Hello,

We build belt-driven transfer axes for a large car manufacturer, which reopens our prices every January. We need a synchronous servo motor for them: 20,000 a year, at no more than 330 euro each.

It must give 11 Nm at standstill, 2.3 kW at 3000 rpm and short peaks of 35 Nm, in a 40 °C hall with no fan or coolant. Our drive has a 600 V DC link and supplies 8 A steady, 28 A peak. The axes start and stop all day, so keep the rotor's inertia below 18 kg cm². We need its position absolute within one turn, to 24 bits, and the winding temperature, both over the signal cable.

The belt pulls with 800 N at the middle of the shaft end, and there can be 250 N along the shaft either way. We want 20,000 hours from the bearings at 3000 rpm.

The mounting takes its spigot, 110 j6, and its 130 mm hole circle from IEC 60072, on a 126 mm square frame with four 9 mm holes. The shaft end is 24 k6 x 50 with an 8 x 7 x 40 key, an M8 centre thread and its shoulder in the plane of the flange face. We have 240 mm behind that face and 115 mm above the axis, and the carriage takes 12.5 kg. Coolant splashes about, so IP65.

Our cables end in a six-pole M23 power plug and an IP67 push-pull RJ45 plug with two 24 V contacts. The power cable has to leave forward, rearward or to either side. Our fitters must be able to change the position sensor from behind, with the motor on the axis.

We know you as a motor works whose sheet presses stop at 125 tonnes, and whose final assembly is done by hand, with nobody free to shim or align.

Regards,
Purchasing, transfer axes

**Design reasoning**

**What the axis asks of the motor**

The power rating means 2300 W / 314 rad/s = 7.3 Nm at 3000 rpm. The bearings stand 126.5 mm apart between centres, and the belt pulls 43.5 mm ahead of the front one. That bearing therefore carries 800 x 170 / 126.5 = 1075 N and the rear one 275 N. The 8 A of the drive sets the winding, and the 126 mm frame sets the iron.

**The iron is the body**

The usual layout shrinks the stator into an aluminium tube. Inside 126 mm, a 4 mm wall would leave 4.85 mm of iron behind the slots. A pole carries about 0.64 x 1 T x 29 mm x 88 mm = 1.63 mWb, half of which turns each way, so that iron would see 0.81 mWb / (90 x 4.85 mm) = 1.9 T. Without the tube there are 8.65 mm at the flat sides, and 1.05 T.

So the stack is the outside of the motor, under a thin skin of resin and paint. The price aim points the same way: no tube to buy, bore and shrink on. The stack is 180 sheets of 0.5 mm M400-50A, welded in four grooves. Four M6 tie screws clamp it between the front and rear shields. The hollowed corners leave room for the customer's mounting bolts.

**Eight poles, twelve coils**

Each tooth carries its own coil of 32 turns of 1.12 mm wire. A winding spread over several slots would have heads that cross each other; these stand only 13.4 mm off the iron. With four coils in series per phase I estimate 86.5 V between lines per 1000 rpm. That is 1.73 x 86.5 / 104.7, or about 1.43 Nm/A, so 11 Nm takes 7.7 A. At 3000 rpm the 260 V lies well below the 424 V that a 600 V link can give.

PPSU liners insulate the slots. PBT-GF30 end insulators carry the wire round the tooth ends.

**A rotor that starts quickly**

Thirty-two magnets, 3 mm thick, sit on the surface in four rings, each turned 3.75 degrees from the next against cogging. Glass tape 0.3 mm thick holds them, and 0.5 mm of air remains. Ribs on the core sheets place the magnets, so nobody aligns them.

A solid core would bring the rotor to about 19.4 kg cm², over the limit. Eight 10.5 mm holes per sheet take off 3.1 and leave 16.3. The flux in the core is steady, so plain DC01 sheet of 1 mm does.

Two 3 mm stainless discs close the core and serve for balancing. Their cut edge is 521 mm, and 521 x 3 x 500 MPa = 780 kN, so holes and blank come in one stroke within the 125 tonnes.

**Belt pull and the front bearing**

An ordinary 25 x 52 x 15 bearing rated at 14 kN gives (14,000 / 1075)³ million turns, or 12,300 hours. The next size is 62 mm outside. It would push the clamping screws out to a circle of about 71 mm, and their plate into the coil supports, which leave 75.8 mm. I order the 52 mm size reinforced, at 17.8 kN: 25,000 hours.

This bearing locates the shaft. Its inner ring lies between a shoulder and a circlip, its outer ring between the flange and a steel retainer. The rear bearing slides under a 150 N wave spring, which lets the shaft grow.

The C45 shaft is weakest near the circlip groove, 23.9 mm across. With 28.8 Nm of bending and 35 Nm of torque it sees about 31 MPa before any notch factor. Five times that, for the groove's sharp corners, is 155 MPa, still under the 250 MPa or so that C45 stands in lasting reversed bending. Eight M4 screws hold the flange: at 1.5 Nm each clamps about 1.9 kN, and friction at 0.15 resists 2.3 kN against the 0.57 kN that the peak torque asks.

**A position sensor that plugs on blind**

A code disc fixed to the motor shaft would be the cheapest. But its reading gap would follow the stack's length, which varies by 0.25 mm either way, and would need shims. A fitter would also have to handle bare glass at the machine.

I make the encoder a complete module with its own two bearings. A coupling with a PPSU insert drives it, and 0.75 mm gaps on both sides of the insert take up the length. A 44 mm pilot centres the module and a 3 mm dowel clocks it. The winding sensor's contacts meet in the same straight push. The disc is centred at the module's bench, before it reaches the line.

**Water and heat**

A 30 x 47 x 7 lip seal runs on a hardened sleeve, whose end is also the shaft shoulder that IEC 60072 wants in the flange plane. O-rings seal both connectors, copper washers the retainer screws and a rubber gasket the encoder.

At standstill the hot winding loses 3 x 0.76 ohm x 7.7² = 135 W. I estimate the case at 96 °C and the encoder close to that, so the board carries only 125 °C parts.

**Two cables**

The M23 connector turns through 330 degrees on the rear shield. The signal socket is screwed to the encoder housing, which takes the cable's pull. The Pt1000 winding sensor reports through the encoder's link, so no third cable is needed. The tie and flange screws bear on bare metal and earth the flange and both shields to each other.

**Castings and sheets at 20,000 a year**

Flange, both shields, encoder carrier and housing are die-cast in A380, with draft, cored holes and machining stock where they are turned or milled. Machining them from solid would cut away most of the metal, and this volume pays for the dies. Both kinds of core sheet come from progressive dies.

**Building and opening it**

The stator is stacked, welded, wound and dipped, then the shields go on with the tie screws. The rotor is built up with its bearings and flange and enters from the front as one unit; eight screws close it and the seal follows. The connector comes next, then the encoder, and last the hot-surface sign.

For service, four screws at the back release the encoder. The new one goes on with the keyway up and its tenon toward the dowel hole. Its angle offset must then be stored again.

**Check against the brief**

- **Torque and current:** 11 Nm at 7.7 A and 7.3 Nm at 3000 rpm are calculated and to be tested, hot, at 40 °C. The margin to 8 A is thin; if the test uses it up, the coils need more turns of thinner wire. 35 Nm at 28 A depends on saturation; to be tested.
- **Inertia:** met by calculation, 16.3 against 18 kg cm².
- **Bearing life:** met for fatigue under belt pull, alone or with the inward push. Missed under a constant 250 N outward pull, which adds to the spring: 0.56 x 1075 + 1.9 x 400 = 1360 N gives 12,400 hours, up to about 20,000 with more running clearance. Before release, we have to ask the buyer how long the axis pulls outward: a fifth of the running time still gives 1 / (0.2 / 12,400 + 0.8 / 25,000) = 20,800 hours. If it pulls for over a quarter of the time, the front bearing must be rated at up to 1360 N x 3600^(1/3) = 20.8 kN, and the parts around it redrawn to make room; the model still has the 17.8 kN one. Nor is the grease shown to last 20,000 hours near 96 °C: the bearing makers have to confirm it, or we order a longer-lived one.
- **Mounting and shaft end:** met, at the sizes given.
- **Room:** met by the motor itself, 213 mm behind the face and 103 of the 115 mm above the axis. With the power cable leaving rearward, the plug's own length is still to be checked against the 240 mm: it seats about 173 mm behind the face, so plug and cable bend have 67 mm. If they need more, the connector must move forward over the stack, on a raised pad of the rear shield, for which 12 mm of height are left.
- **Mass:** met, 11.1 of 12.5 kg.
- **Presses:** met; the balancing discs ask the most, about 80 of the 125 tonnes.
- **IP65:** to be tested.
- **24 bits and temperature signal:** provided; accuracy to be tested.
- **Cables:** both plugs fit and all four exits lie within the swivel. Open is the heat: the buyer has to tell us whether his signal plug and cable stand a housing near 96 °C.
- **Sensor change from behind:** met, but the shaft has to be turned into position first and the offset stored after.
- **No shimming or aligning on the line:** met, apart from turning the shaft into position by hand before the encoder goes on.
- **Price:** not costed; that has to be done against the 330 euro before release. The bare stack, the die castings and the two-cable layout serve it.

Two weak spots remain. The case is too hot to touch at full load, and the PPSU insert's grip near 100 °C has to be proved over its life. A 25 mm hot-surface sign on top of the stack therefore warns of the 96 °C; it sits to one side, so that a power cable leaving forward doesn't cover it. The manual, still to be written, must call for a guard on the axis wherever people can reach the case, and for letting the motor cool before a sensor change. The guard is the buyer's to fit, and we have yet to ask for it.

design.py (build123d, millimetres) builds the pieces and their assembly, and ends with product, the parts list, where each made piece names the folder of its shop programs. Its other words: bodies: what moves as one, the first standing still; joins: how the copies of a body hold; joints: a tree, each at 0 in the pose drawn; holds_by: the pair that keeps a setting, or hand, or load; loose: taken away before the rest moves; stops: copies that meet at the end of a range; cables: drawn only; order: each copy with the way it comes from, and how far; show: about six seconds of the product at work; stands: false if it is held, hung or bolted down; mounted: what a wall, door or bench holds; in_place: wound, tied or threaded where it sits; yearly: how many are made in a year; spec: the ratings, loads, sizes and flows of such a product; drives: what moves each axis. Part 1 of 3:

FILE: design.py
"""Synchronous servo motor: 126 mm frame, 8 poles, 11 Nm at standstill, 3000 rpm, 24-bit encoder.

Pieces are built in the motor's frame: z along the shaft with the flange face at 0, y toward the connector.
"""
import functools
import math

from build123d import *


# ---- Frame
HALF = 63  # shaft height
NOTCH, NOTCH_R, EDGE_R = 40.5, 10, 4  # the hollowed corners
RELIEF_R, RELIEF_BLEND = 7.5, 6  # room for the heads of the mounting bolts
SIDE_R = 530  # barrel of the flange's sides
Z_EARS, Z_SEAM, Z_STACK, STACK = -8, -19.5, -40.5, 90
Z_STACK_END = Z_STACK - STACK
Z_BACK, Z_END = -170, -213
STOCK, DRAFT, LEAD = 0.5, 1.5, 0.5  # machining stock and draft of the castings, lead-in chamfers
PIN_DRAFT = 2  # of the pins that core holes
PANEL_W, PANEL_FLOOR, PANEL_Z = 38, 61.6, (-10, -30)
ROOM_R = 56.3  # round the coil heads
TIE_AT, TIE_POCKET_R, Z_TIE, TIE_LENGTH = (33, 56), 6, -30, 120
SPOT_FACE_D, Z_TIE_SEAT = 11, Z_TIE - 0.4  # spot-faced and left bare: the screws bond the shields to each other
FACE_SCREWS_AT = [(-31.8, 53.6), (21.6, 56.5)]
DOWEL_AT, DOWEL_D, DOWEL_SEAT = (-21.6, 57), 4, 3.98
CLEARANCE = {2.5: 2.7, 3: 3.4, 4: 4.5, 6: 6.6}
PITCH = {2.5: 0.45, 3: 0.5, 4: 0.7, 6: 1, 8: 1.25}
TAP_DRILL = {2.5: 2.05, 3: 2.5, 4: 3.3, 6: 5, 8: 6.8}
POINT = 140  # of the drills

# ---- Flange: spigot 110 j6 and four holes on 130, to IEC 60072
SPIGOT_D, SPIGOT_H = 110, 3.5
BOLT_CIRCLE, BOLT_HOLE, BOLT_CHAMFER = 130, 9, 1.2
FLANGE_DIAGONAL, FLANGE_CORNER_R, FLANGE_DRAFT, FLANGE_EDGE_R = 155.6, 20, 2, 1.2
RECESS_R, Z_RECESS, HUB_R, Z_HUB = 52, -11, 41, -3
SEAL_BOSS_R, Z_SEAL = 25, -0.5
HUB_CIRCLE, HUB_BORE, Z_HUB_SCREW = 61, 9, -9
SEAL_WASHER = (4.2, 8, 1)  # DIN 7603 A under the hub screws, whose holes lead inside
FACE_BORE, Z_FACE_SCREW = 9, -4.5
WALL, RIB = 4, 3
WEB_BORE = 44  # between seal and bearing
REGISTER_D, REGISTER_H, REGISTER_PLAY = 110, 2.5, 0.08
RIM_POCKET_AT, RIM_POCKET, RIM_POCKET_DEPTH = (0, 57.7), (31, 3.6), 13
CORNER_CORE_AT, CORNER_CORE_D, CORNER_CORE_DEPTH = (31.8, 53.4), 10.5, 16
SMALL_CORES_AT, SMALL_CORE_D = [(-34, 46.8), (-25.8, 52.4)], 4
DOWEL_HOLE, DOWEL_HOLE_DEPTH = 4.3, 6  # clocks the flange

# ---- Front shield
Z_COLLAR, SHIELD_TAPER = -37, 0.4
Z_ROOM_END = -26  # where the room narrows to the register
SIDE_POCKET_W, SIDE_POCKET_R, SIDE_POCKET_DEPTH = 31, 58.8, 16
CORE_D, EDGE_CORE_AT = 5, (-27.6, 58.2)  # behind and beside the tapped holes
FACE_TAP = 11.5

# ---- Rear shield
REAR_SECTIONS = [(0, 0, 0, 4), (10, 0.3, 0.2, 4), (20, 0.85, 0.4, 4.1), (30, 2.1, 0.6, 4.3), (40.5, 4.5, 0.85, 4.6)]  # depth, inset of side and hollow, edge radius
ROOM_TAPER, TIE_BOSS_D, DOWEL_BOSS_D, FOOT_RIB = (2.8, 1), 11.5, 8, 7  # at the rear wall
BACK_CORE_AT, BACK_CORE_D, BACK_CORE_DEPTH = (32, 53.6), 5.5, 14  # behind the tie screws
PAD_W, Z_PAD_END = 62, -166.5
CONNECTOR_X, CONNECTOR_Z, LEAD_HOLE, FOOT_HOLES, FOOT_TAP = 8, -148, 16, 22.6, 5.3
REAR_HUB_R, Z_REAR_HUB, Z_SPRING_SEAT, REAR_WEB, REAR_WEB_BORE = 27.5, -137, -155, 3, 34
BUSH_BORE, BUSH_LENGTH, BUSH_COLLAR_D, BUSH_COLLAR_H = 13.5, 6.5, 17.5, 1.2  # lines the hole for the power leads
PILOT_D, PILOT_H, PILOT_PLAY = 44, 3, 0.05  # centres the encoder
TIE_TAP, REAR_DOWEL_DEPTH, COVER_TAP = 21.5, 8, 10.5
CLOCK_PIN_AT, CLOCK_PIN, CLOCK_PIN_SEAT, CLOCK_PIN_DEPTH = (25, 0), (3, 12), 2.98, 5.5  # clocks the encoder before its coupling and contacts meet
BOSS_D, Z_BOSS = 9, -154
EARTH_AT, Z_EARTH, EARTH_TAP, TERMINAL_T, LOCK_WASHER = (-13, 40), -157, 8, 0.8, (4.3, 8, 0.5)  # a bare spot face
SENSOR_Y, SENSOR_SLOT = -31.5, (7, 4.5)  # seats the plug of the winding sensor

# ---- Stator
SHEET = 0.5
SHEETS = round(STACK / SHEET)
SLOTS, BORE, TOOTH_W = 12, 74, 11
SLOT_OPENING, TIP_R, NECK_R, SLOT_R, SLOT_CORNER = 3, 38.2, 40, 54.15, 0.75
TOOTH_ROOT = 52.8  # the floors of the slots stand square to each tooth
STACK_DOWEL_HOLE, SPRING_PIN_BORE = 4.1, 2.5
WELD_GROOVE_D, WELD_GROOVE_AT = 3, 62.1  # 0.6 deep in each hollowed corner, behind a tooth; the resin covers the seams
RESIN_T = 0.2  # the dip that sets the winding also seals the edges of the sheets
SHEET_OUTLINE = (HALF - RESIN_T, NOTCH - RESIN_T, EDGE_R - RESIN_T, NOTCH_R + RESIN_T)
HALF_PITCH = 180 / SLOTS
LINER_T, LINER_LIP, LINER_OVERHANG = 0.5, 3.4, 4  # its lips cover the tooth tips; the overhang is the creepage path from wire to iron
LINER_LENGTH = STACK + 2 * LINER_OVERHANG
INSULATOR_T, INSULATOR_R, INSULATOR_WALL, INSULATOR_H, INSULATOR_RIM, WIRE_NOTCH = 2.5, 55.6, 1.7, 13.5, 1.3, (4, 3)
INSULATOR_LIP = (38.75, 11.6, 11)  # radius, width, height
BEND_R = 3  # of the first layer of wire, round the saddles
SADDLE_H = LINER_OVERHANG + BEND_R
NEEDLE_LANE = 3  # stays free between neighbouring coils for a needle of 2.4
COIL_FROM, COIL_TO = 40.3, 52.1  # 32 turns of 1.12 mm wire, 1.22 over the enamel, in layers of 9, 9, 9 and 5
WEDGE_FROM, WEDGE_TO, WEDGE_W, SEPARATOR_T = 38.9, 40.5, 6.4, 1
WEDGE_LENGTH = LINER_LENGTH + 10  # on between the coil heads

# ---- Rotor
TIP_D, TIP_LENGTH, TIP_CHAMFER = 24.01, 50, 1  # shaft end 24 k6 x 50, to DIN 748
CENTRE_THREAD, CENTRE_TAP, CENTRE_MOUTH = 8, 19, 12  # DIN 332 D M8
KEY_W, KEY_H, KEY_LENGTH, KEY_DEPTH, KEY_SETBACK = 8, 7, 40, 4, 5  # DIN 6885 A
KEYWAY_W, KEY_ANGLE = 7.97, 230  # P9
FRONT_BEARING, REAR_BEARING, ENCODER_BEARING = (25, 52, 15, 33.6), (20, 47, 14, 28.6), (8, 16, 5, 10.6)  # bore, outside, width, inner ring
Z_FRONT_BEARING, Z_REAR_BEARING = -26, -152  # their rear faces
BEARING_GRIP, PRESS_GRIP = 0.01, 0.04  # k5 seats, press fits
CLIP_T, CLIP_GROOVE_D, CLIP_GROOVE_W = 1.2, 23.9, 1.3  # DIN 471
SEAL_D, SEAL_W, SEAL_RIBS, SLEEVE_D = 47, 7, 12, 30
SEAT_D, COLLAR_D, COLLAR_W, FRONT_SHOULDER_D, REAR_SHOULDER_D = 36, 40, 3.5, 31, 26
REAR_CENTRE = 2.5  # here and in both ends of the encoder's spindle
UNDERCUT = (CLIP_GROOVE_W, 0.3)  # width and depth at the collar
STUB_D, STUB_LENGTH = 6, 4  # for the coupling hubs
POLES, RINGS, MAGNET_T, MAGNET_ARC, SKEW = 8, 4, 3, 37.5, 3.75
AIR_GAP, TAPE_T = 0.5, 0.3
CORE_R = BORE / 2 - AIR_GAP - TAPE_T - MAGNET_T
ROTOR_SHEET, RING_SHEETS, CORE_HOLE, CORE_HOLE_CIRCLE = 1, 22, 10.5, 50.5
POLE_RIB_H, POLE_RIB_W, POLE_RIB_R = 0.8, 4.1, 0.5  # the ribs between the poles place the magnets over the holes
ROTOR_SHEETS, RING_LENGTH = RINGS * RING_SHEETS, RING_SHEETS * ROTOR_SHEET
CORE_LENGTH = RINGS * RING_LENGTH
Z_CORE = Z_STACK - (STACK - CORE_LENGTH) / 2
DISC_D, DISC_T, DISC_BORE, DISC_HOLE, DISC_HOLE_CIRCLE = 70, 3, SEAT_D - 0.02, 7.5, 53  # 0.06 tight, and 0.035 at 140 C
RETAINER_D, RETAINER_BORE, RETAINER_T = 73, 45, 5
Z_HUB_END = Z_FRONT_BEARING + 0.3  # short of the outer ring, so that the retainer clamps the ring
Z_CLIP = Z_FRONT_BEARING + FRONT_BEARING[2]
SLEEVE_W = -Z_CLIP - CLIP_T  # its end is the shaft's shoulder, in the plane of the flange face to IEC 60072
Z_STUB = Z_REAR_BEARING - 1

# ---- Encoder coupling
COUPLING_D, TENON_W, TENON_H, COUPLING_GAP = 15, 4, 5.2, 0.75  # the gaps take up the stack's 0.25 either way and the shaft's growth
TENON_LEAD, INSERT_LEAD = (1, 1.2), 0.8  # tenon and slot find each other from 14 degrees off
INSERT_H, INSERT_BORE, INSERT_SLOT, INSERT_GRIP = 10, 8, 6.2, 0.09  # the deep slots let its jaws spring on the tenons, without backlash
Z_INSERT = Z_STUB - STUB_LENGTH - COUPLING_GAP - INSERT_H
Z_SPINDLE = Z_INSERT - COUPLING_GAP

# ---- Encoder
CARRIER_D, CARRIER_T, CARRIER_BOSS_R, Z_CARRIER_BOSS, CARRIER_LIP_D = 74, 3.5, 11, -184.5, 13.6
Z_CARRIER = Z_BACK  # it seats on the turned face of the shield
LAND_R, LAND_H = 30, 0.3  # the milled ring on which the housing bears
Z_LEDGE = Z_CARRIER - CARRIER_T
Z_ENCODER_BEARINGS, BOND_GAP = -183, 0.02  # the pair is bonded under preload
CARRIER_SCREW_R, CARRIER_TAP, CARRIER_SINK = 32.5, 7.5, 7
CLOCK_HOLE, CLOCK_SINK = 3.2, 4.8
POST_R, POST_D, POST_TAP = 26, 5.5, 5.5
WINDOW_W, WINDOW_FROM = 8.8, 28  # the notch that guides the sensor's header
SPINDLE_SHOULDER_D, TABLE_D, TABLE_T, Z_CODE = 10, 26, 1.7, -186.7
CODE_D, CODE_BORE, CODE_T, CODE_TRACK_R = 44, 18, 1, 18
Z_BOARD, BOARD_T, BOARD_R, BOARD_FLAT, BOARD_SHOULDER = -190.4, 1.6, 29.6, 27.6, 23.5
TONGUE_X, TONGUE_TOP, TAB_W = (4.7, 12.8), 43, 10  # of the board, under its two headers
LINK_X, LINK_Y, LINK_SIZE, LINK_PITCH, LINK_PLUG = 8.5, 38, (7, 9, 5), 1.5, (7, 3.4, 4)  # the header into which the signal socket plugs
HEADER_SIZE, PLUG_NOSE, PLUG_COLLAR, CONTACT_PITCH = (8, 4.6), (5.6, 2.6, 3), (8, 6, 1), 2  # the sensor's contacts, which meet as the encoder goes on
Z_HEADER, LINK_LEG_X = Z_BACK - PLUG_COLLAR[2] - 0.3, 10.75
CONTACT_W, CRIMP_W, LEG_HOLE, LEG_END = 0.5, 1.2, 0.7, 1  # the legs end 1 mm beyond the board
GASKET_T, GASKET_SQUEEZED = 2, 1.6

# ---- Encoder housing
Z_RIM, RIM_T, RIM_R, MOUTH_R = Z_BACK - GASKET_SQUEEZED, 5.5, 41, 37.4
COVER_R, COVER_WALL, Z_SHOULDER, CROWN_R = 38, 2.5, -196.5, 23.5
COVER_CIRCLE, LUG_R, LUG_FOOT_D = 90, 5.5, 7.6  # the feet carry the screws' force and set the gasket's squeeze
NOSE_PLAN, Z_NOSE, PLUG_FLAT = [(-3.5, 20), (-3.5, 49, 1), (6, 49, 8), (16.3, 45, 5), (19.5, 20)], -203, 26.3
NOSE_BEVEL_AT, NOSE_BEVEL_WAY = (13.5, 44, -199), (1, 1, -1.4)
NOSE_ROOM = [(4.2, 20), (4.2, 46.9, 0.8), (14, 43.2, 2.5), (17, 20)]
EAR_X, EAR_Z, EAR_TOP, EAR_SLOPE = (-3.6, 4.4), (-198, -204, -211.5), 48.8, 31  # takes the socket's rear screw
PORT_X, PORT_FACE, PORT_FACE_R = -3, (27.6, -177.6), 5  # the milled seat of the socket, and how far it reaches in y and z
PORT_D, PORT_DEPTH, PORT_CHAMFER, LEDGE_D = 12, 7.6, 0.3, 74.4
Z_PORT = Z_BOARD - BOARD_T - LINK_SIZE[2] / 2

# ---- Signal socket: RJ45 to IEC 60603-7 with two supply contacts, in a collar for the hooded IP67 push-pull plug
SOCKET_W, SOCKET_T, SOCKET_HOLES, SOCKET_TAP, SOCKET_SPIGOT = 20, 2, 26, 4.7, 4
SHROUD_W, SHROUD_R, SHROUD_H, JACK_DEPTH = 18, 3, 15.5, 13.5
LATCH_GROOVE = (5.5, 1.6, 0.7)  # level, width, depth; the hood seals on the land ahead of it
SOCKET_RING = (14, 1.5)
CAP_WALL, CAP_T, CAP_DEPTH, CAP_GRIP, CAP_TAB = 1.4, 1.5, 7, 0.3, (3, 12, 3)

# ---- Power connector, size M23 x 1
FOOT_W, FOOT_EAR, FOOT_BLOCK, FOOT_H, NECK_D = 28, 3.5, 7.5, 11, 24.6
BARREL_Z, BARREL_D, BARREL_END, CREST_Z, CREST_W = 26, 25.6, 23, 39.5, 9
SWIVEL_D, SWIVEL_RANGE, SWIVEL_ANGLE, PASSAGE_D = 20, (-244, 86), 139, 17  # 330 degrees: forward, rearward and to either side
THREAD_D, THREAD_END, CAP_FROM, CAP_END, CAP_RIM_D, CAP_RIM_W = 23, 41, 24.7, 44.5, 28, 4.5
HOOD_SEAM, HOOD_SEAM_W = [(-12, 37), (-7, 29), (-2.5, 29), (13, 13)], 0.4  # the joint of hood and neck, from the side
FLUTE_AT, FLUTE_D, FLUTE_Z = (-8.4, 11.9), 6, (13, 28)
CAP_EYE_R, CAP_EYE_D = 12.8, 1.4  # for a tether
PIN_CIRCLE, PIN_ANGLE, PIN_FROM, PIN_TO = 12, 126, 12, 38  # M23 power insert, 5 + PE: contacts 1, 2, earth, 4 and 5 stand round contact 6
O_RING, RING_GROOVE = (19, 1.5), 1.15
SNAP_WIRE, SNAP_Z, LUG_H = 1, 6, 2.4

# ---- Hot-surface sign
SIGN_W, SIGN_R, SIGN_T, SIGN_AT = 25, 1.5, 0.2, (-21.5, HALF, -85)  # on top of the stack, beside a power cable that leaves forward


def slope(angle):
    return math.tan(math.radians(angle))


def polar(r, angle):
    return r * math.cos(math.radians(angle)), r * math.sin(math.radians(angle))


def pinwheel(x, y):
    """A place and its three repeats, a quarter turn apart."""
    return [(x, y), (-y, x), (-x, -y), (y, -x)]


TIES = pinwheel(*TIE_AT)
FACE_SCREWS = [p for at in FACE_SCREWS_AT for p in pinwheel(*at)]
DOWELS = pinwheel(*DOWEL_AT)[::2]
BOLTS = pinwheel(*polar(BOLT_CIRCLE / 2, 45))
HUB_SCREWS = pinwheel(HUB_CIRCLE / 2, 0)
COVER_SCREWS = pinwheel(*polar(COVER_CIRCLE / 2, 45))
CARRIER_SCREWS = pinwheel(CARRIER_SCREW_R, 0)[::2]
POSTS = pinwheel(*polar(POST_R, 45))
FOOT_SCREWS = pinwheel(FOOT_HOLES / 2, FOOT_HOLES / 2)
SOCKET_SCREWS = pinwheel(0, SOCKET_HOLES / 2)[::2]
CONTACTS = [polar(PIN_CIRCLE / 2, PIN_ANGLE + k * 360 / 5) for k in range(5)] + [(0, 0)]
LINK_COLUMNS, SENSOR_POLES = [(k - 1.5) * LINK_PITCH for k in range(4)], [(side * CONTACT_PITCH / 2, 0) for side in (1, -1)]
WELDS = pinwheel(*polar(WELD_GROOVE_AT, 45))
TEETH = [HALF_PITCH * (2 * k + 1) for k in range(SLOTS)]
RING_ANGLES = [(k - (RINGS - 1) / 2) * SKEW for k in range(RINGS)]
COIL_BUILD = [x * slope(HALF_PITCH) - NEEDLE_LANE / 2 / math.cos(math.radians(HALF_PITCH)) - TOOTH_W / 2 - LINER_T for x in (COIL_FROM, COIL_TO)]


def level(z):
    return Plane.XY.offset(z)


def spots(places, z, down=False):
    """Places on the level z; down turns each over, for work from the rear."""
    return [Location((x, y, z), (180 * down, 0, 0)) for x, y in places]


def outline(points, plane=Plane.XY):
    """A closed outline through (u, v), or (u, v, corner radius)."""
    with BuildSketch() as sketch:
        Polygon(*[p[:2] for p in points], align=None)
        for u, v, radius in (p for p in points if len(p) == 3):
            fillet(sketch.vertices().sort_by_distance((u, v, 0))[0], radius)
    return plane * sketch.sketch


def section(points):
    """The half section (r, z) of a round piece."""
    return outline(points, Plane.XZ)


def ring(inner_d, outer_d, z0, z1):
    return section([(inner_d / 2, z0), (outer_d / 2, z0), (outer_d / 2, z1), (inner_d / 2, z1)])


def point_length(d):
    return d / 2 / slope(POINT / 2)


def drill_depth(d, tap_depth):
    return tap_depth + 1.6 * PITCH[d]


def blind_hole(d, depth):
    with BuildPart() as hole:
        revolve(section([(0, 0), (d / 2, 0), (d / 2, -depth), (0, -depth - point_length(d))]), Axis.Z)
    return hole.part


def tapped_hole(d, depth):
    with BuildPart() as hole:
        add(blind_hole(TAP_DRILL[d], drill_depth(d, depth)))
        Cylinder(d / 2, depth, align=(Align.CENTER, Align.CENTER, Align.MAX))
    return hole.part


def core_pins(places, d, z, length):
    """Tapered pins of a die, d across on the level z; a negative length points to the rear."""
    with BuildPart() as pins:
        with BuildSketch(level(z)):
            with Locations(*places):
                Circle(d / 2)
        extrude(amount=length, taper=PIN_DRAFT)
    return pins.part


def barrel(half):
    """A square whose sides are arcs."""
    with BuildSketch() as sketch:
        Rectangle(2 * half + 2, 2 * half + 2)
        for centre in pinwheel(half - SIDE_R, 0):
            with Locations(centre):
                Circle(SIDE_R, mode=Mode.INTERSECT)
    return sketch.sketch


def frame_outline(z, half=HALF, notch=NOTCH, edge=EDGE_R, barrelled=False, relief=0, notch_r=NOTCH_R):
    """The cross-shaped section of the body on the level z."""
    with BuildSketch() as sketch:
        if barrelled:
            add(barrel(half))
        else:
            Rectangle(2 * half, 2 * half)
        with GridLocations(2 * notch + HALF, 2 * notch + HALF, 2, 2):
            RectangleRounded(HALF, HALF, 1 if relief else notch_r, mode=Mode.SUBTRACT)
        if relief:
            with Locations(*BOLTS):
                Circle(relief, mode=Mode.SUBTRACT)
            fillet([v for v in sketch.vertices() if max(abs(v.X), abs(v.Y)) < half - 5], RELIEF_BLEND)
        fillet([v for v in sketch.vertices() if max(abs(v.X), abs(v.Y)) > half - 3], edge)
    return level(z) * sketch.sketch


def side_panels(z):
    """Where the two sunk panels open at the seam."""
    with BuildSketch(level(z)) as sketch:
        with GridLocations(2 * PANEL_FLOOR + 6, 0, 2, 1):
            RectangleRounded(6, PANEL_W, 0.8)
    return sketch.sketch


# ======== Flange and shields

@functools.cache
def flange_casting():
    seal_r, bearing_r = SEAL_D / 2 - STOCK, FRONT_BEARING[1] / 2 - STOCK
    z_rear, z_boss, z_web = Z_SEAM - STOCK, Z_HUB_END - STOCK, Z_RECESS - WALL
    z_register = Z_SEAM - REGISTER_H - STOCK
    with BuildPart() as casting:
        with BuildSketch(level(Z_EARS)) as plate:
            add(barrel(HALF))
            fillet(plate.vertices(), FLANGE_CORNER_R)
            Circle(FLANGE_DIAGONAL / 2, mode=Mode.INTERSECT)
        extrude(amount=STOCK - Z_EARS, taper=FLANGE_DRAFT)
        inset = (Z_EARS - z_rear) * slope(FLANGE_DRAFT)
        loft([frame_outline(z, HALF - k, NOTCH - k, FLANGE_EDGE_R, True, RELIEF_R + k) for z, k in ((Z_EARS, 0), (z_rear, inset))], ruled=True)
        extrude(side_panels(z_rear), amount=PANEL_Z[0] - z_rear, taper=FLANGE_DRAFT, mode=Mode.SUBTRACT)
        Cylinder(RECESS_R + 2, 60, mode=Mode.SUBTRACT)
        # Spigot, ring recess, hub, seal and bearing seats, register
        revolve(section([
            (SPIGOT_D / 2 + 0.7, STOCK), (SPIGOT_D / 2 + STOCK, SPIGOT_H + STOCK), (RECESS_R, SPIGOT_H + STOCK),
            (RECESS_R - 0.8, Z_RECESS, 2), (HUB_R + 0.5, Z_RECESS, 2), (HUB_R, Z_HUB, 1),
            (SEAL_BOSS_R + 0.3, Z_HUB, 0.5), (SEAL_BOSS_R, Z_SEAL + STOCK), (seal_r + 0.1, Z_SEAL + STOCK),
            (seal_r - 0.3, Z_SEAL - SEAL_W + STOCK, 0.6), (WEB_BORE / 2 - STOCK, Z_SEAL - SEAL_W + STOCK),
            (WEB_BORE / 2 - 0.7, Z_EARS), (WEB_BORE / 2 - STOCK, Z_CLIP - STOCK), (bearing_r - 0.5, Z_CLIP - STOCK, 0.8),
            (bearing_r + 0.2, z_boss), (bearing_r + WALL, z_boss), (bearing_r + WALL + 0.8, Z_HUB - WALL, 1.5),
            (HUB_R - WALL, Z_HUB - WALL, 1.5), (HUB_R - WALL + 0.5, z_web, 3), (RECESS_R - 0.5, z_web, 1.5),
            (RECESS_R, z_register), (REGISTER_D / 2 + 0.3, z_register), (REGISTER_D / 2 + STOCK, z_rear)]), Axis.Z)
        # Bosses for the hub screws and ribs between them
        with BuildSketch(level(Z_HUB - WALL + 1)):
            with PolarLocations(HUB_CIRCLE / 2 + 2.2, 4):
                SlotOverall(13.4, 12.6)
        extrude(amount=z_boss - (Z_HUB - WALL + 1), taper=FLANGE_DRAFT)
        with BuildSketch(level(z_web + 1)):
            with PolarLocations((bearing_r + RECESS_R) / 2 + 2, 4, 45):
                Rectangle(RECESS_R - bearing_r - 1, RIB + 0.6)
        extrude(amount=z_rear - z_web - 1, taper=3)
        with BuildSketch(level(Z_HUB - WALL + 1)):
            with PolarLocations((bearing_r + HUB_R) / 2, 4, 45):
                Rectangle(HUB_R - bearing_r - 3, RIB + 1.44)
        extrude(amount=z_web + 1 - (Z_HUB - WALL + 1), taper=3)
        # Cored holes and pockets keep the rim and the bosses thin
        with BuildSketch(level(z_rear)):
            with PolarLocations(0, 4):
                with Locations(RIM_POCKET_AT):
                    SlotOverall(*RIM_POCKET)
        extrude(amount=RIM_POCKET_DEPTH, taper=PIN_DRAFT, mode=Mode.SUBTRACT)
        add(core_pins(pinwheel(*CORNER_CORE_AT), CORNER_CORE_D, z_rear, CORNER_CORE_DEPTH), mode=Mode.SUBTRACT)
        add(core_pins([p for at in SMALL_CORES_AT for p in pinwheel(*at)], SMALL_CORE_D, z_rear, 3 * SMALL_CORE_D), mode=Mode.SUBTRACT)
        add(core_pins(BOLTS, BOLT_HOLE - STOCK, STOCK, Z_EARS - STOCK), mode=Mode.SUBTRACT)
        add(core_pins(FACE_SCREWS, FACE_BORE - STOCK, STOCK, Z_FACE_SCREW), mode=Mode.SUBTRACT)
        add(core_pins(FACE_SCREWS, CLEARANCE[4] - 0.3, z_rear, Z_FACE_SCREW + STOCK - z_rear), mode=Mode.SUBTRACT)
        add(core_pins(HUB_SCREWS, HUB_BORE - 0.3, 0, Z_EARS + STOCK), mode=Mode.SUBTRACT)
        add(core_pins(HUB_SCREWS, CLEARANCE[4] - 0.3, z_boss, Z_EARS + STOCK - z_boss), mode=Mode.SUBTRACT)
        add(core_pins(pinwheel(*DOWEL_AT), DOWEL_HOLE - 0.3, z_rear, 3 * DOWEL_HOLE), mode=Mode.SUBTRACT)
    return casting.part


def flange_front_cut():
    """What the lathe leaves of face and spigot, and of the seal seat: (r, z) from the free end."""
    r, seat, floor = SPIGOT_D / 2, SEAL_D / 2, Z_SEAL - SEAL_W
    return ([(RECESS_R - 1, SPIGOT_H), (r - LEAD, SPIGOT_H), (r, SPIGOT_H - LEAD), (r, 0), (FLANGE_DIAGONAL / 2 + 1, 0)],
            [(SEAL_BOSS_R + 1, Z_SEAL), (seat + LEAD, Z_SEAL), (seat, Z_SEAL - LEAD), (seat, floor), (WEB_BORE / 2 - 1, floor)])


def flange_rear_cut():
    """The same for register and joint face, and for the bearing seat."""
    r, seat, z = (REGISTER_D - REGISTER_PLAY) / 2, FRONT_BEARING[1] / 2, Z_SEAM - REGISTER_H
    return ([(RECESS_R - 1, z), (r - LEAD, z), (r, z + LEAD), (r, Z_SEAM), (FLANGE_DIAGONAL / 2, Z_SEAM)],
            [(HUB_R, Z_HUB_END), (seat + LEAD, Z_HUB_END), (seat, Z_HUB_END + LEAD), (seat, Z_CLIP),
             (WEB_BORE / 2, Z_CLIP), (WEB_BORE / 2, Z_SEAL - SEAL_W + 1)])


def outside(path, z_free):
    """All that lies beyond a turned outer path."""
    return section([(path[0][0], z_free), *path, (path[-1][0], z_free)])


def inside(path, z_free):
    """All that lies within a bored path."""
    return section([(0, z_free), (path[0][0], z_free), *path, (0, path[-1][1])])


def make_flange():
    with BuildPart() as flange:
        add(flange_casting())
        for (outer, inner), z_free in ((flange_front_cut(), 10), (flange_rear_cut(), -40)):
            revolve(outside(outer, z_free), Axis.Z, mode=Mode.SUBTRACT)
            revolve(inside(inner, z_free), Axis.Z, mode=Mode.SUBTRACT)
        with Locations(*spots(BOLTS, 0)):
            CounterSinkHole(BOLT_HOLE / 2, BOLT_HOLE / 2 + BOLT_CHAMFER, 1 - Z_EARS, 90)
        with Locations(*spots(FACE_SCREWS, 0)):
            CounterBoreHole(CLEARANCE[4] / 2, FACE_BORE / 2, -Z_FACE_SCREW, 1 - Z_SEAM)
        with Locations(*spots(HUB_SCREWS, Z_HUB)):
            CounterBoreHole(CLEARANCE[4] / 2, HUB_BORE / 2, Z_HUB - Z_HUB_SCREW, -Z_FRONT_BEARING)
        with Locations(*spots(DOWELS, Z_SEAM, True)):
            add(blind_hole(DOWEL_HOLE, DOWEL_HOLE_DEPTH), mode=Mode.SUBTRACT)
    return flange.part


@functools.cache
def front_shield_casting():
    z_rear, z_front = Z_STACK - STOCK, Z_SEAM + STOCK
    step = (Z_COLLAR - z_rear) * slope(DRAFT)
    with BuildPart() as casting:
        extrude(frame_outline(z_rear), amount=Z_COLLAR - z_rear, taper=DRAFT)
        front = step + SHIELD_TAPER
        loft([frame_outline(Z_COLLAR, HALF - step, NOTCH - step, EDGE_R - step, False, RELIEF_R),
              frame_outline(z_front, HALF - front, NOTCH - front, EDGE_R - 2, True, RELIEF_R + SHIELD_TAPER)], ruled=True)
        extrude(side_panels(z_front), amount=PANEL_Z[1] - z_front, taper=FLANGE_DRAFT, mode=Mode.SUBTRACT)
        # Pockets for the heads of the tie screws
        with BuildSketch(level(z_front)):
            with PolarLocations(0, 4):
                with Locations((TIE_AT[0] - TIE_POCKET_R, TIE_AT[1] - TIE_POCKET_R)):
                    RectangleRounded(24, 24, TIE_POCKET_R, align=Align.MIN)
        extrude(amount=Z_TIE - z_front, taper=FLANGE_DRAFT, mode=Mode.SUBTRACT)
        # Room for the coil heads
        lip = REGISTER_D / 2 - 0.3
        revolve(section([(0, z_rear), (ROOM_R, z_rear), (ROOM_R - (Z_ROOM_END - z_rear) * slope(PIN_DRAFT), Z_ROOM_END), (lip, Z_ROOM_END + 1.2),
                         (lip - 0.25, z_front), (0, z_front)]), Axis.Z, mode=Mode.SUBTRACT)
        with BuildPart(mode=Mode.SUBTRACT) as pockets:
            with BuildSketch(level(z_rear)):
                with PolarLocations(SIDE_POCKET_R - 8, 4):
                    RectangleRounded(16, SIDE_POCKET_W, 4)
            extrude(amount=SIDE_POCKET_DEPTH, taper=2.5)
            fillet(pockets.edges().group_by(Axis.Z)[-1], 1)
        add(core_pins(TIES, CLEARANCE[6] - 0.4, z_rear, Z_TIE - z_rear), mode=Mode.SUBTRACT)
        add(core_pins(FACE_SCREWS, TAP_DRILL[4] - 0.2, z_front, -3 * TAP_DRILL[4]), mode=Mode.SUBTRACT)
        add(core_pins(FACE_SCREWS, CORE_D, z_rear, CORE_D), mode=Mode.SUBTRACT)
        add(core_pins(pinwheel(*EDGE_CORE_AT), SMALL_CORE_D, z_rear, 3 * SMALL_CORE_D), mode=Mode.SUBTRACT)
        for z, way in ((z_front, -1), (z_rear, 1)):
            add(core_pins(pinwheel(*DOWEL_AT), DOWEL_D - 0.4, z, way * 2.3 * DOWEL_D), mode=Mode.SUBTRACT)
    return casting.part


def front_shield_cut():
    r, z = REGISTER_D / 2, Z_SEAM - REGISTER_H - 1
    return [(FLANGE_DIAGONAL / 2, Z_SEAM), (r + LEAD, Z_SEAM), (r, Z_SEAM - LEAD), (r, z), (r - 1, z - 1)]


def make_front_shield():
    with BuildPart() as shield:
        add(front_shield_casting())
        revolve(inside(front_shield_cut(), 0), Axis.Z, mode=Mode.SUBTRACT)
        split(bisect_by=level(Z_STACK), keep=Keep.TOP)
        with Locations(*spots(TIES, Z_TIE)):
            CounterBoreHole(CLEARANCE[6] / 2, SPOT_FACE_D / 2, Z_TIE - Z_TIE_SEAT, Z_TIE - Z_STACK)
        with Locations(*spots(DOWELS, Z_SEAM)):
            Hole(DOWEL_SEAT / 2, Z_SEAM - Z_STACK)
        with Locations(*spots(FACE_SCREWS, Z_SEAM)):
            add(tapped_hole(4, FACE_TAP), mode=Mode.SUBTRACT)
    return shield.part


def rear_room():
    """The hollow of the rear shield, less the bosses that run along its walls."""
    z_front, z_floor = Z_STACK_END + STOCK, Z_BACK + WALL
    with BuildPart() as room:
        loft([frame_outline(z, HALF - WALL - side, NOTCH - WALL - hollow, 2.5, notch_r=NOTCH_R + WALL) for z, side, hollow in ((z_front, 0, 0), (z_floor, *ROOM_TAPER))], ruled=True)
        fillet(room.edges().group_by(Axis.Z)[0], 1.5)
        with BuildSketch(level(z_floor - 1)):
            with Locations(*TIES):
                Circle(TIE_BOSS_D / 2)
            with Locations(*DOWELS):
                Circle(DOWEL_BOSS_D / 2)
            with Locations(*[(CONNECTOR_X + side * FOOT_HOLES / 2, INSULATOR_R - 0.35) for side in (1, -1)]):
                RectangleRounded(FOOT_RIB, 12, 2.5, align=(Align.CENTER, Align.MIN))
        extrude(amount=z_front - z_floor + 1, taper=1, mode=Mode.SUBTRACT)
        with BuildSketch(level(z_floor - 1)):
            with Locations(*pinwheel(*BACK_CORE_AT)):
                Circle(BACK_CORE_D / 2 + 2.2)
        extrude(amount=BACK_CORE_DEPTH - 1, taper=PIN_DRAFT, mode=Mode.SUBTRACT)
    return room.part


@functools.cache
def rear_shield_casting():
    z_front, z_rear, z_floor = Z_STACK_END + STOCK, Z_BACK - STOCK, Z_BACK + WALL
    seat_r, pilot_r, web_r = REAR_BEARING[1] / 2 - STOCK, PILOT_D / 2 - STOCK, REAR_WEB_BORE / 2
    z_hub, z_web = Z_REAR_HUB + STOCK, Z_SPRING_SEAT - REAR_WEB
    with BuildPart() as casting:
        loft([frame_outline(z_front - depth, HALF - side, NOTCH - hollow, edge) for depth, side, hollow, edge in REAR_SECTIONS])
        # Connector pad
        with BuildSketch(level(z_front)):
            with Locations((0, HALF + 1)):
                RectangleRounded(PAD_W + 1.5, 12, 1.5, align=(Align.CENTER, Align.MAX))
        extrude(amount=Z_PAD_END - z_front, taper=1)
        add(rear_room(), mode=Mode.SUBTRACT)
        # Bearing hub, with ribs to the corners and bosses on the rear wall
        revolve(section([(0, z_hub), (REAR_HUB_R - 0.5, z_hub), (REAR_HUB_R + 0.3, z_floor + 1, 1), (REAR_HUB_R + 1.3, z_floor), (0, z_floor)]), Axis.Z)
        with BuildSketch(level(z_floor - 1)):
            with PolarLocations(REAR_HUB_R - 2, 4, 45):
                Rectangle(ROOM_R - REAR_HUB_R + 5, RIB + 0.5, align=(Align.MIN, Align.CENTER))
        extrude(amount=Z_BOSS - z_floor - 1, taper=2)
        with BuildSketch(level(z_floor - 1)):
            with Locations(*COVER_SCREWS):
                Circle(BOSS_D / 2)
        extrude(amount=Z_BOSS - z_floor + 1, taper=DRAFT)
        with BuildSketch(level(z_floor - 1)):
            with Locations(EARTH_AT):
                Circle(BOSS_D / 2)
        extrude(amount=Z_EARTH + STOCK - z_floor + 1, taper=DRAFT)
        revolve(section([(0, z_hub), (seat_r + 0.2, z_hub), (seat_r - 0.5, Z_SPRING_SEAT + STOCK, 0.8), (web_r + 0.2, Z_SPRING_SEAT + STOCK),
                         (web_r, z_web), (pilot_r - 0.5, z_web, 1), (pilot_r + 0.1, z_rear), (0, z_rear)]), Axis.Z, mode=Mode.SUBTRACT)
        # Cored leads for the holes
        add(core_pins(TIES, TAP_DRILL[6] - 0.2, z_front, -3.5 * TAP_DRILL[6]), mode=Mode.SUBTRACT)
        add(core_pins(pinwheel(*BACK_CORE_AT), BACK_CORE_D, z_rear, BACK_CORE_DEPTH), mode=Mode.SUBTRACT)
        add(core_pins(COVER_SCREWS, TAP_DRILL[4] - 0.2, z_rear, 2.5 * TAP_DRILL[4]), mode=Mode.SUBTRACT)
    return casting.part


def rear_shield_cuts():
    """Bearing seat from the front, encoder pilot from the rear."""
    seat, pilot, z = REAR_BEARING[1] / 2 + 0.01, PILOT_D / 2, Z_BACK + PILOT_H + 1
    return ([(REAR_HUB_R + 1, Z_REAR_HUB), (seat + LEAD, Z_REAR_HUB), (seat, Z_REAR_HUB - LEAD), (seat, Z_SPRING_SEAT), (REAR_WEB_BORE / 2 - 1, Z_SPRING_SEAT)],
            [(FLANGE_DIAGONAL / 2, Z_BACK), (pilot + LEAD, Z_BACK), (pilot, Z_BACK + LEAD), (pilot, z), (pilot - 1, z + 1)])


PAD = Plane((CONNECTOR_X, HALF, CONNECTOR_Z), x_dir=(0, 0, 1), z_dir=(0, 1, 0))


def make_rear_shield():
    with BuildPart() as shield:
        add(rear_shield_casting())
        split(bisect_by=level(Z_STACK_END), keep=Keep.BOTTOM)
        split(bisect_by=PAD, keep=Keep.BOTTOM)
        for path, z_free in zip(rear_shield_cuts(), (Z_STACK_END, Z_END)):
            revolve(inside(path, z_free), Axis.Z, mode=Mode.SUBTRACT)
        with Locations(*spots(TIES, Z_STACK_END)):
            add(tapped_hole(6, TIE_TAP), mode=Mode.SUBTRACT)
        with Locations(*spots(DOWELS, Z_STACK_END)):
            add(blind_hole(DOWEL_D - 0.2, REAR_DOWEL_DEPTH + 0.5), mode=Mode.SUBTRACT)
            Hole(STACK_DOWEL_HOLE / 2, REAR_DOWEL_DEPTH)
        with Locations(*spots([EARTH_AT], Z_EARTH)):
            Cylinder(SPOT_FACE_D / 2, 2 * STOCK, align=(Align.CENTER, Align.CENTER, Align.MIN), mode=Mode.SUBTRACT)
            add(tapped_hole(4, EARTH_TAP), mode=Mode.SUBTRACT)
        with Locations(*spots(COVER_SCREWS, Z_BACK, True)):
            add(tapped_hole(4, COVER_TAP), mode=Mode.SUBTRACT)
        with Locations(*spots([CLOCK_PIN_AT], Z_BACK, True)):
            add(blind_hole(CLOCK_PIN[0] - 0.2, CLOCK_PIN_DEPTH + 0.5), mode=Mode.SUBTRACT)
            Hole(CLOCK_PIN_SEAT / 2, CLOCK_PIN_DEPTH)
        with BuildSketch(level(Z_BACK)):
            with Locations((0, SENSOR_Y)):
                SlotOverall(*SENSOR_SLOT)
        extrude(amount=WALL + 1, mode=Mode.SUBTRACT)
        with Locations(PAD):
            CounterBoreHole(LEAD_HOLE / 2, BUSH_COLLAR_D / 2, BUSH_COLLAR_H, 13)
            with Locations(*FOOT_SCREWS):
                add(tapped_hole(3, FOOT_TAP), mode=Mode.SUBTRACT)
    return shield.part


def make_bearing_retainer():
    with BuildPart() as retainer:
        with BuildSketch():
            Circle(RETAINER_D / 2)
            Circle(RETAINER_BORE / 2, mode=Mode.SUBTRACT)
            with Locations(*HUB_SCREWS):
                Circle(4 / 2, mode=Mode.SUBTRACT)
        extrude(amount=RETAINER_T)
    return retainer.part


# ======== Stator

def flank(u, inset=0):
    """Half the width of a slot at u along its middle."""
    return u * slope(HALF_PITCH) - (TOOTH_W / 2 + inset) / math.cos(math.radians(HALF_PITCH))


def slot_floor(inset=0):
    """The two corners (u, v) of half a slot's floor: at the root of the tooth, and beside the middle."""
    x, y, u = TOOTH_ROOT - inset, TOOTH_W / 2 + inset, SLOT_R - inset
    c, s = polar(1, HALF_PITCH)
    return [(x * c + y * s, x * s - y * c), (u, (x - u * c) / s)]


def both_sides(half):
    return [(u, -v, *r) for u, v, *r in half] + half[::-1]


def slot_points():
    return both_sides([(BORE / 2 - 1.5, SLOT_OPENING / 2), (TIP_R, SLOT_OPENING / 2), (NECK_R, flank(NECK_R), 0.5), *[(*p, SLOT_CORNER) for p in slot_floor()]])


def sheet_outline():
    half, notch, edge, notch_r = SHEET_OUTLINE
    with BuildSketch() as sketch:
        add(frame_outline(0, half, notch, edge, notch_r=notch_r))
        with Locations(*WELDS):
            Circle(WELD_GROOVE_D / 2, mode=Mode.SUBTRACT)
    return sketch.sketch


def make_stator_lamination():
    with BuildPart() as lamination:
        with BuildSketch():
            add(sheet_outline())
            Circle(BORE / 2, mode=Mode.SUBTRACT)
            with PolarLocations(0, SLOTS):
                add(outline(slot_points()), mode=Mode.SUBTRACT)
            with Locations(*TIES):
                Circle(CLEARANCE[6] / 2, mode=Mode.SUBTRACT)
            with Locations(*DOWELS):
                Circle(STACK_DOWEL_HOLE / 2, mode=Mode.SUBTRACT)
        extrude(amount=SHEET)
    return lamination.part


def make_resin_skin():
    with BuildPart() as skin:
        with BuildSketch():
            add(frame_outline(0))
            add(sheet_outline(), mode=Mode.SUBTRACT)
        extrude(amount=STACK)
    return skin.part


def liner_lip(inset):
    """The corner at the neck of the tooth, inset from the iron, and the way from there along the tooth's tip."""
    lip = Vector(TIP_R - NECK_R, SLOT_OPENING / 2 - flank(NECK_R)).normalized()
    side = Vector(*polar(1, HALF_PITCH))
    return Vector(NECK_R, flank(NECK_R)) + (lip + side) * inset / lip.cross(side).length, lip


def liner_points():
    """Corners of the liner's middle line: the end of a lip, the neck of the tooth, the floor of the slot."""
    neck, lip = liner_lip(LINER_T / 2)
    return both_sides([(p.X, p.Y) for p in (neck + lip * LINER_LIP, neck)] + slot_floor(LINER_T / 2))


def make_slot_liner():
    with BuildPart() as liner:
        with BuildSketch():
            with BuildLine():
                FilletPolyline(*liner_points(), radius=SLOT_CORNER - LINER_T / 2)
            trace(line_width=LINER_T)
        extrude(amount=LINER_LENGTH)
    return liner.part


def make_slot_wedge():
    """Its head lies on the liner's lips and shuts the slot; its blade stands between the two phases."""
    neck, lip = liner_lip(LINER_T)
    on_lip = [(neck.X + (v - neck.Y) * lip.X / lip.Y, v) for v in (neck.Y + (WEDGE_FROM - neck.X) * lip.Y / lip.X, WEDGE_W / 2)]
    half = [*on_lip, (WEDGE_TO, WEDGE_W / 2, 0.3), (WEDGE_TO, SEPARATOR_T / 2, 0.5), (SLOT_R - LINER_T - 0.1, SEPARATOR_T / 2, 0.4)]
    with BuildPart() as wedge:
        extrude(outline(both_sides(half)), amount=WEDGE_LENGTH)
    return wedge.part


def floor_outline(z, inset):
    """The floors of all slots as one outline, on the level z."""
    u, v = slot_floor(inset)[1]
    return outline([polar(math.hypot(u, v), a - HALF_PITCH + side * math.degrees(math.atan2(v, u))) for a in TEETH for side in (-1, 1)], level(z))


def saddle(x0, x1):
    """An arch over the end of a tooth, from x0 to x1 along it."""
    lean = (SADDLE_H - INSULATOR_T) * slope(1)
    points = both_sides([(INSULATOR_T, TOOTH_W / 2), (SADDLE_H, TOOTH_W / 2 - lean, BEND_R - LINER_T)])
    with BuildPart() as arch:
        extrude(outline(points, Plane((x0, 0, 0), x_dir=(0, 0, 1), z_dir=(1, 0, 0))), amount=x1 - x0, dir=(1, 0, 0))
    return arch.part


def make_end_insulator():
    lip_r, lip_w, lip_h = INSULATOR_LIP
    with BuildPart() as insulator:
        with BuildSketch():
            Circle(INSULATOR_R)
            Circle(BORE / 2 + 0.3, mode=Mode.SUBTRACT)
            with PolarLocations(0, SLOTS):
                add(outline(slot_points()), mode=Mode.SUBTRACT)
        extrude(amount=INSULATOR_T)
        # Rim and lips keep the coil heads off the shields and the rotor; the notches take the wire ends
        loft([floor_outline(INSULATOR_T, -INSULATOR_RIM), floor_outline(INSULATOR_H, 0.1 - INSULATOR_RIM)], ruled=True)
        loft([floor_outline(INSULATOR_T, 0), floor_outline(INSULATOR_H, -0.1)], ruled=True, mode=Mode.SUBTRACT)
        with BuildSketch(level(INSULATOR_T)):
            with PolarLocations(lip_r, SLOTS, HALF_PITCH):
                RectangleRounded(INSULATOR_WALL, lip_w, 0.5)
        extrude(amount=lip_h - INSULATOR_T, taper=1)
        with BuildSketch(level(INSULATOR_H)):
            with PolarLocations(SLOT_R + INSULATOR_RIM / 2, SLOTS):
                Rectangle(3 * INSULATOR_RIM, WIRE_NOTCH[0])
        extrude(amount=-WIRE_NOTCH[1], taper=5, mode=Mode.SUBTRACT)
        # Hollow saddles carry the wire over the ends of the liners
        with PolarLocations(0, SLOTS, HALF_PITCH):
            add(saddle(lip_r, TOOTH_ROOT + INSULATOR_RIM / 2))
        with BuildPart(mode=Mode.PRIVATE) as hollow:
            with BuildSketch():
                with Locations(((COIL_FROM + COIL_TO) / 2, 0)):
                    RectangleRounded(COIL_TO - COIL_FROM + 1, TOOTH_W - 2 * INSULATOR_WALL, 1.2)
            extrude(amount=SADDLE_H - INSULATOR_WALL, taper=1)
            fillet(hollow.edges().group_by(Axis.Z)[-1], 0.8)
        with PolarLocations(0, SLOTS, HALF_PITCH):
            add(hollow.part, mode=Mode.SUBTRACT)
    return insulator.part


def make_coil():
    width, length = TOOTH_W + 2 * LINER_T, STACK + 2 * SADDLE_H
    with BuildPart() as coil:
        for x, build in zip((COIL_FROM, COIL_TO), COIL_BUILD):
            with BuildSketch(Plane.YZ.offset(x)):
                RectangleRounded(width + 2 * build, length + 2 * build, build + BEND_R)
        loft(ruled=True)
        with BuildSketch(Plane.YZ):
            RectangleRounded(width, length, BEND_R)
        extrude(amount=SLOT_R, mode=Mode.SUBTRACT)
    return coil.part


def coil_head(r):
    """The level of a rear coil head at r along its tooth."""
    return Z_STACK_END - SADDLE_H - COIL_BUILD[0] - (COIL_BUILD[1] - COIL_BUILD[0]) * (r - COIL_FROM) / (COIL_TO - COIL_FROM)


def on_coil(angle):
    """The middle of a rear coil head, z pointing off it."""
    r = (COIL_FROM + COIL_TO) / 2
    fall = coil_head(r + 1) - coil_head(r)
    return Rot(0, 0, angle) * Location(Plane((r, 0, coil_head(r)), x_dir=(1, 0, fall), z_dir=(fall, 0, -1)))


def make_block(length, width, height):
    """A small sleeved part that lies on a coil head."""
    with BuildPart() as block:
        Box(length, width, height, align=(Align.CENTER, Align.CENTER, Align.MIN))
        fillet(block.edges().group_by(Axis.Z)[-1], height / 3)
    return block.part


# ======== Rotor

def shaft_points():
    """The shaft's contour (r, z), from the tip to the coupling stub."""
    tip, front, rear = TIP_D / 2, (FRONT_BEARING[0] + BEARING_GRIP) / 2, (REAR_BEARING[0] + BEARING_GRIP) / 2
    seat, stub, groove = (SEAT_D + PRESS_GRIP) / 2, (STUB_D + PRESS_GRIP / 2) / 2, CLIP_GROOVE_D / 2
    z_collar, z_seat_end = Z_CORE + DISC_T, Z_CORE - CORE_LENGTH - DISC_T - 2.5
    z_shoulder, z_end = Z_REAR_BEARING + REAR_BEARING[2], Z_STUB - STUB_LENGTH
    return [(tip - TIP_CHAMFER, TIP_LENGTH), (tip, TIP_LENGTH - TIP_CHAMFER), (tip, 0), (front, -1),
            (front, Z_CLIP + CLIP_GROOVE_W), (groove, Z_CLIP + CLIP_GROOVE_W), (groove, Z_CLIP), (front, Z_CLIP),
            (front, Z_FRONT_BEARING), (FRONT_SHOULDER_D / 2, Z_FRONT_BEARING), (FRONT_SHOULDER_D / 2, z_collar + COLLAR_W),
            (COLLAR_D / 2 - LEAD, z_collar + COLLAR_W), (COLLAR_D / 2, z_collar + COLLAR_W - LEAD), (COLLAR_D / 2, z_collar),
            (seat - UNDERCUT[1], z_collar), (seat - UNDERCUT[1], z_collar - UNDERCUT[0]), (seat, z_collar - UNDERCUT[0]),
            (seat, z_seat_end + 1.2), (seat - LEAD, z_seat_end), (REAR_SHOULDER_D / 2, z_seat_end),
            (REAR_SHOULDER_D / 2, z_shoulder), (rear, z_shoulder), (rear, Z_STUB + 0.8), (rear - LEAD, Z_STUB),
            (stub, Z_STUB), (stub, z_end + LEAD), (stub - 0.3, z_end)]

def make_shaft():
    contour = shaft_points()
    with BuildPart() as shaft:
        z_end = contour[-1][1]
        revolve(section([(0, TIP_LENGTH), *contour, (REAR_CENTRE / 2, z_end), (0, z_end + REAR_CENTRE / 2 / slope(30))]), Axis.Z)
        with Locations((0, 0, TIP_LENGTH)):
            add(tapped_hole(CENTRE_THREAD, CENTRE_TAP), mode=Mode.SUBTRACT)
            CounterSinkHole(TAP_DRILL[CENTRE_THREAD] / 2, CENTRE_MOUTH / 2, CENTRE_TAP, 60)
        with BuildSketch(Plane.YZ.offset(round(TIP_D) / 2 - KEY_DEPTH)):
            with Locations((0, TIP_LENGTH - KEY_SETBACK - KEY_LENGTH / 2)):
                SlotOverall(KEY_LENGTH, KEYWAY_W, rotation=90)
        extrude(amount=KEY_H, mode=Mode.SUBTRACT)
    return shaft.part


def make_key():
    with BuildPart() as key:
        with BuildSketch(Plane.YZ):
            SlotOverall(KEY_LENGTH, KEY_W, rotation=90)
        extrude(amount=KEY_H)
        chamfer(key.edges().group_by(Axis.X)[0] + key.edges().group_by(Axis.X)[-1], 0.3)
    return key.part


def make_rotor_lamination():
    with BuildPart() as lamination:
        with BuildSketch():
            Circle(CORE_R)
            with PolarLocations(CORE_R, POLES, 180 / POLES):
                RectangleRounded(2 * POLE_RIB_H, POLE_RIB_W, POLE_RIB_R)
            Circle(SEAT_D / 2, mode=Mode.SUBTRACT)
            with PolarLocations(CORE_HOLE_CIRCLE / 2, POLES):
                Circle(CORE_HOLE / 2, mode=Mode.SUBTRACT)
        extrude(amount=ROTOR_SHEET)
    return lamination.part


def make_balancing_disc():
    with BuildPart() as disc:
        with BuildSketch():
            Circle(DISC_D / 2)
            Circle(DISC_BORE / 2, mode=Mode.SUBTRACT)
            with PolarLocations(DISC_HOLE_CIRCLE / 2, POLES):
                Circle(DISC_HOLE / 2, mode=Mode.SUBTRACT)
        extrude(amount=DISC_T)
    return disc.part


def make_magnet():
    with BuildPart() as magnet:
        revolve(ring(2 * CORE_R, 2 * (CORE_R + MAGNET_T), 0.05, RING_LENGTH - 0.05), Axis.Z, MAGNET_ARC)
    return magnet.part


def make_bandage():
    with BuildPart() as bandage:
        revolve(ring(2 * (CORE_R + MAGNET_T), BORE - 2 * AIR_GAP, 0, CORE_LENGTH), Axis.Z)
    return bandage.part


def sleeve_points():
    bore, track = (FRONT_BEARING[0] + BEARING_GRIP - PRESS_GRIP) / 2, SLEEVE_D / 2
    return [(bore, SLEEVE_W), (track - LEAD, SLEEVE_W), (track, SLEEVE_W - 1.2), (track, 0), (bore + LEAD, 0), (bore, LEAD)]


def make_seal_sleeve():
    with BuildPart() as sleeve:
        revolve(section(sleeve_points()), Axis.Z)
    return sleeve.part


def make_shaft_seal():
    """DIN 3760, its open side outward; the lip is drawn into the sleeve by its preload."""
    r, lip = SEAL_D / 2 + 0.05, SLEEVE_D / 2
    with BuildPart() as seal:
        revolve(section([(r, 0.6), (r, SEAL_W - 0.3), (r - 0.3, SEAL_W), (r - 2, SEAL_W), (r - 2.3, 2, 0.8), (lip + 2.2, 2, 0.8), (lip + 1.7, 3.6),
                         (lip + 2.6, 4.2), (lip + 2.6, 5.4), (lip + 0.8, 5.6), (lip - 0.2, 4.5), (lip + 0.7, 2.5), (lip + 0.7, 0), (r - 0.4, 0)]), Axis.Z)
        # Shallow pockets leave ribs inside its case
        with BuildSketch(level(SEAL_W)):
            Circle(r - 1.3)
            with PolarLocations(r - 1.5, SEAL_RIBS):
                Rectangle(3, 2, mode=Mode.SUBTRACT)
            Circle(r - 2.6, mode=Mode.SUBTRACT)
        extrude(amount=3 - SEAL_W, mode=Mode.SUBTRACT)
    return seal.part


def raceway(size, play):
    """Where the row of balls runs in the inner ring's groove."""
    bore, outer, width, middle = size
    r, depth = middle / 2 + play, (middle - bore) / 8
    return [(r, 0), (r, 0.3 * width), (r - depth, 0.42 * width), (r - depth, 0.58 * width), (r, 0.7 * width), (r, width)]


def make_outer_ring(size):
    """With its balls and shields."""
    r, width = size[1] / 2, size[2]
    with BuildPart() as race:
        revolve(section([*raceway(size, 0.03), (r - 0.3, width), (r, width - 0.3), (r, 0.3), (r - 0.3, 0)]), Axis.Z)
    return race.part


def make_inner_ring(size):
    r, width = size[0] / 2, size[2]
    with BuildPart() as race:
        revolve(section([*raceway(size, 0), (r + 0.3, width), (r, width - 0.3), (r, 0.3), (r + 0.3, 0)]), Axis.Z)
    return race.part


def make_circlip():
    with BuildPart() as clip:
        with BuildSketch():
            with Locations((-0.6, 0)):
                Circle(CLIP_GROOVE_D / 2 + 2.4)
            with Locations((CLIP_GROOVE_D / 2 + 2, 0)):
                RectangleRounded(4.8, 10, 1.5)
                Rectangle(8, 1.6, mode=Mode.SUBTRACT)
                with GridLocations(0, 5.4, 1, 2):
                    Circle(1, mode=Mode.SUBTRACT)
            Circle(CLIP_GROOVE_D / 2, mode=Mode.SUBTRACT)
        extrude(amount=CLIP_T)
    return clip.part


def make_wave_spring():
    """Three waves; its 1.6 of preload is drawn as 0.15 into the bearing and into its seat"""
    gap, strip, press = Z_REAR_BEARING - Z_SPRING_SEAT, 0.5, 0.15
    rise = (gap - strip) / 2
    with BuildPart() as spring:
        rims = [Edge.make_spline([Vector(*polar(r, a), rise + (rise + press) * math.cos(math.radians(3 * a))) for a in range(0, 360, 10)], periodic=True)
                for r in (REAR_BEARING[1] / 2 - 4.5, REAR_BEARING[1] / 2 - 0.3)]
        add(Solid.extrude(Face.make_surface_from_curves(*rims), (0, 0, strip)))
    return spring.part


# ======== Encoder

def tenon(stock=0):
    """The tenon's bar, with its lead-in; stock lies on the flanks that are ground."""
    top, (across, along) = STUB_LENGTH + TENON_H, TENON_LEAD
    half = [(STUB_LENGTH, TENON_W / 2 + stock), (top - along, TENON_W / 2 + stock), *[(top - along, TENON_W / 2)] * bool(stock), (top, TENON_W / 2 - across)]
    with BuildPart() as bar:
        extrude(outline(both_sides(half), Plane((0, 0, 0), x_dir=(0, 0, 1), z_dir=(1, 0, 0))), amount=COUPLING_D, both=True)
    return bar.part


def make_coupling_hub():
    with BuildPart() as hub:
        Box(2 * COUPLING_D, 2 * COUPLING_D, STUB_LENGTH, align=(Align.CENTER, Align.CENTER, Align.MIN))
        add(tenon())
        bore, top = STUB_D / 2, STUB_LENGTH + TENON_H + 1
        revolve(section([(bore + LEAD, 0), (COUPLING_D / 2, 0), (COUPLING_D / 2, top), (bore, top), (bore, LEAD)]), Axis.Z, mode=Mode.INTERSECT)
    return hub.part


def make_coupling_insert():
    with BuildPart() as insert:
        inner, outer, lean = INSERT_BORE / 2, COUPLING_D / 2, INSERT_H / 2 * slope(DRAFT)
        revolve(section([(inner + lean, 0), (outer - lean, 0), (outer, INSERT_H / 2), (outer - lean, INSERT_H), (inner + lean, INSERT_H), (inner, INSERT_H / 2)]), Axis.Z)
        for z, way, angle in ((0, 1, 90), (INSERT_H, -1, 0)):
            half = (TENON_W - INSERT_GRIP) / 2
            mouth = [(half - 0.15, way * INSERT_SLOT, 0.8), (half, way * (TENON_H - COUPLING_GAP)), (half, way * INSERT_LEAD), (half + INSERT_LEAD, 0)]
            points = [(u, z + v, *r) for u, v, *r in mouth] + [(-u, z + v, *r) for u, v, *r in mouth[::-1]]
            extrude(outline(points, Plane.YZ.rotated((0, 0, angle))), amount=COUPLING_D, both=True, mode=Mode.SUBTRACT)
    return insert.part


def spindle_points():
    """The spindle's contour (r, z), from the coupling stub to the pilot of the code disc."""
    stub, journal, pilot = (STUB_D + PRESS_GRIP / 2) / 2, (ENCODER_BEARING[0] - BOND_GAP) / 2, CODE_BORE / 2 - 0.02
    z_stub, z_table = Z_SPINDLE - STUB_LENGTH, Z_CODE + TABLE_T
    return [(stub - 0.3, Z_SPINDLE), (stub, Z_SPINDLE - LEAD), (stub, z_stub), (journal - 0.3, z_stub), (journal, z_stub - LEAD),
            (journal, Z_ENCODER_BEARINGS), (SPINDLE_SHOULDER_D / 2, Z_ENCODER_BEARINGS), (SPINDLE_SHOULDER_D / 2, z_table),
            (TABLE_D / 2, z_table), (TABLE_D / 2, Z_CODE), (pilot, Z_CODE), (pilot, Z_CODE - CODE_T + 0.3), (pilot - 0.3, Z_CODE - CODE_T)]


def make_encoder_spindle():
    contour = spindle_points()
    r, z_front, z_rear = REAR_CENTRE / 2, contour[0][1], contour[-1][1]
    with BuildPart() as spindle:
        revolve(section([(0, z_front - r / slope(30)), (r, z_front), *contour, (r, z_rear), (0, z_rear + r / slope(30))]), Axis.Z)
    return spindle.part


def make_code_disc():
    with BuildPart() as disc:
        revolve(ring(CODE_BORE, CODE_D, 0, CODE_T), Axis.Z)
        chamfer(disc.edges().filter_by(GeomType.CIRCLE), 0.2)
    return disc.part
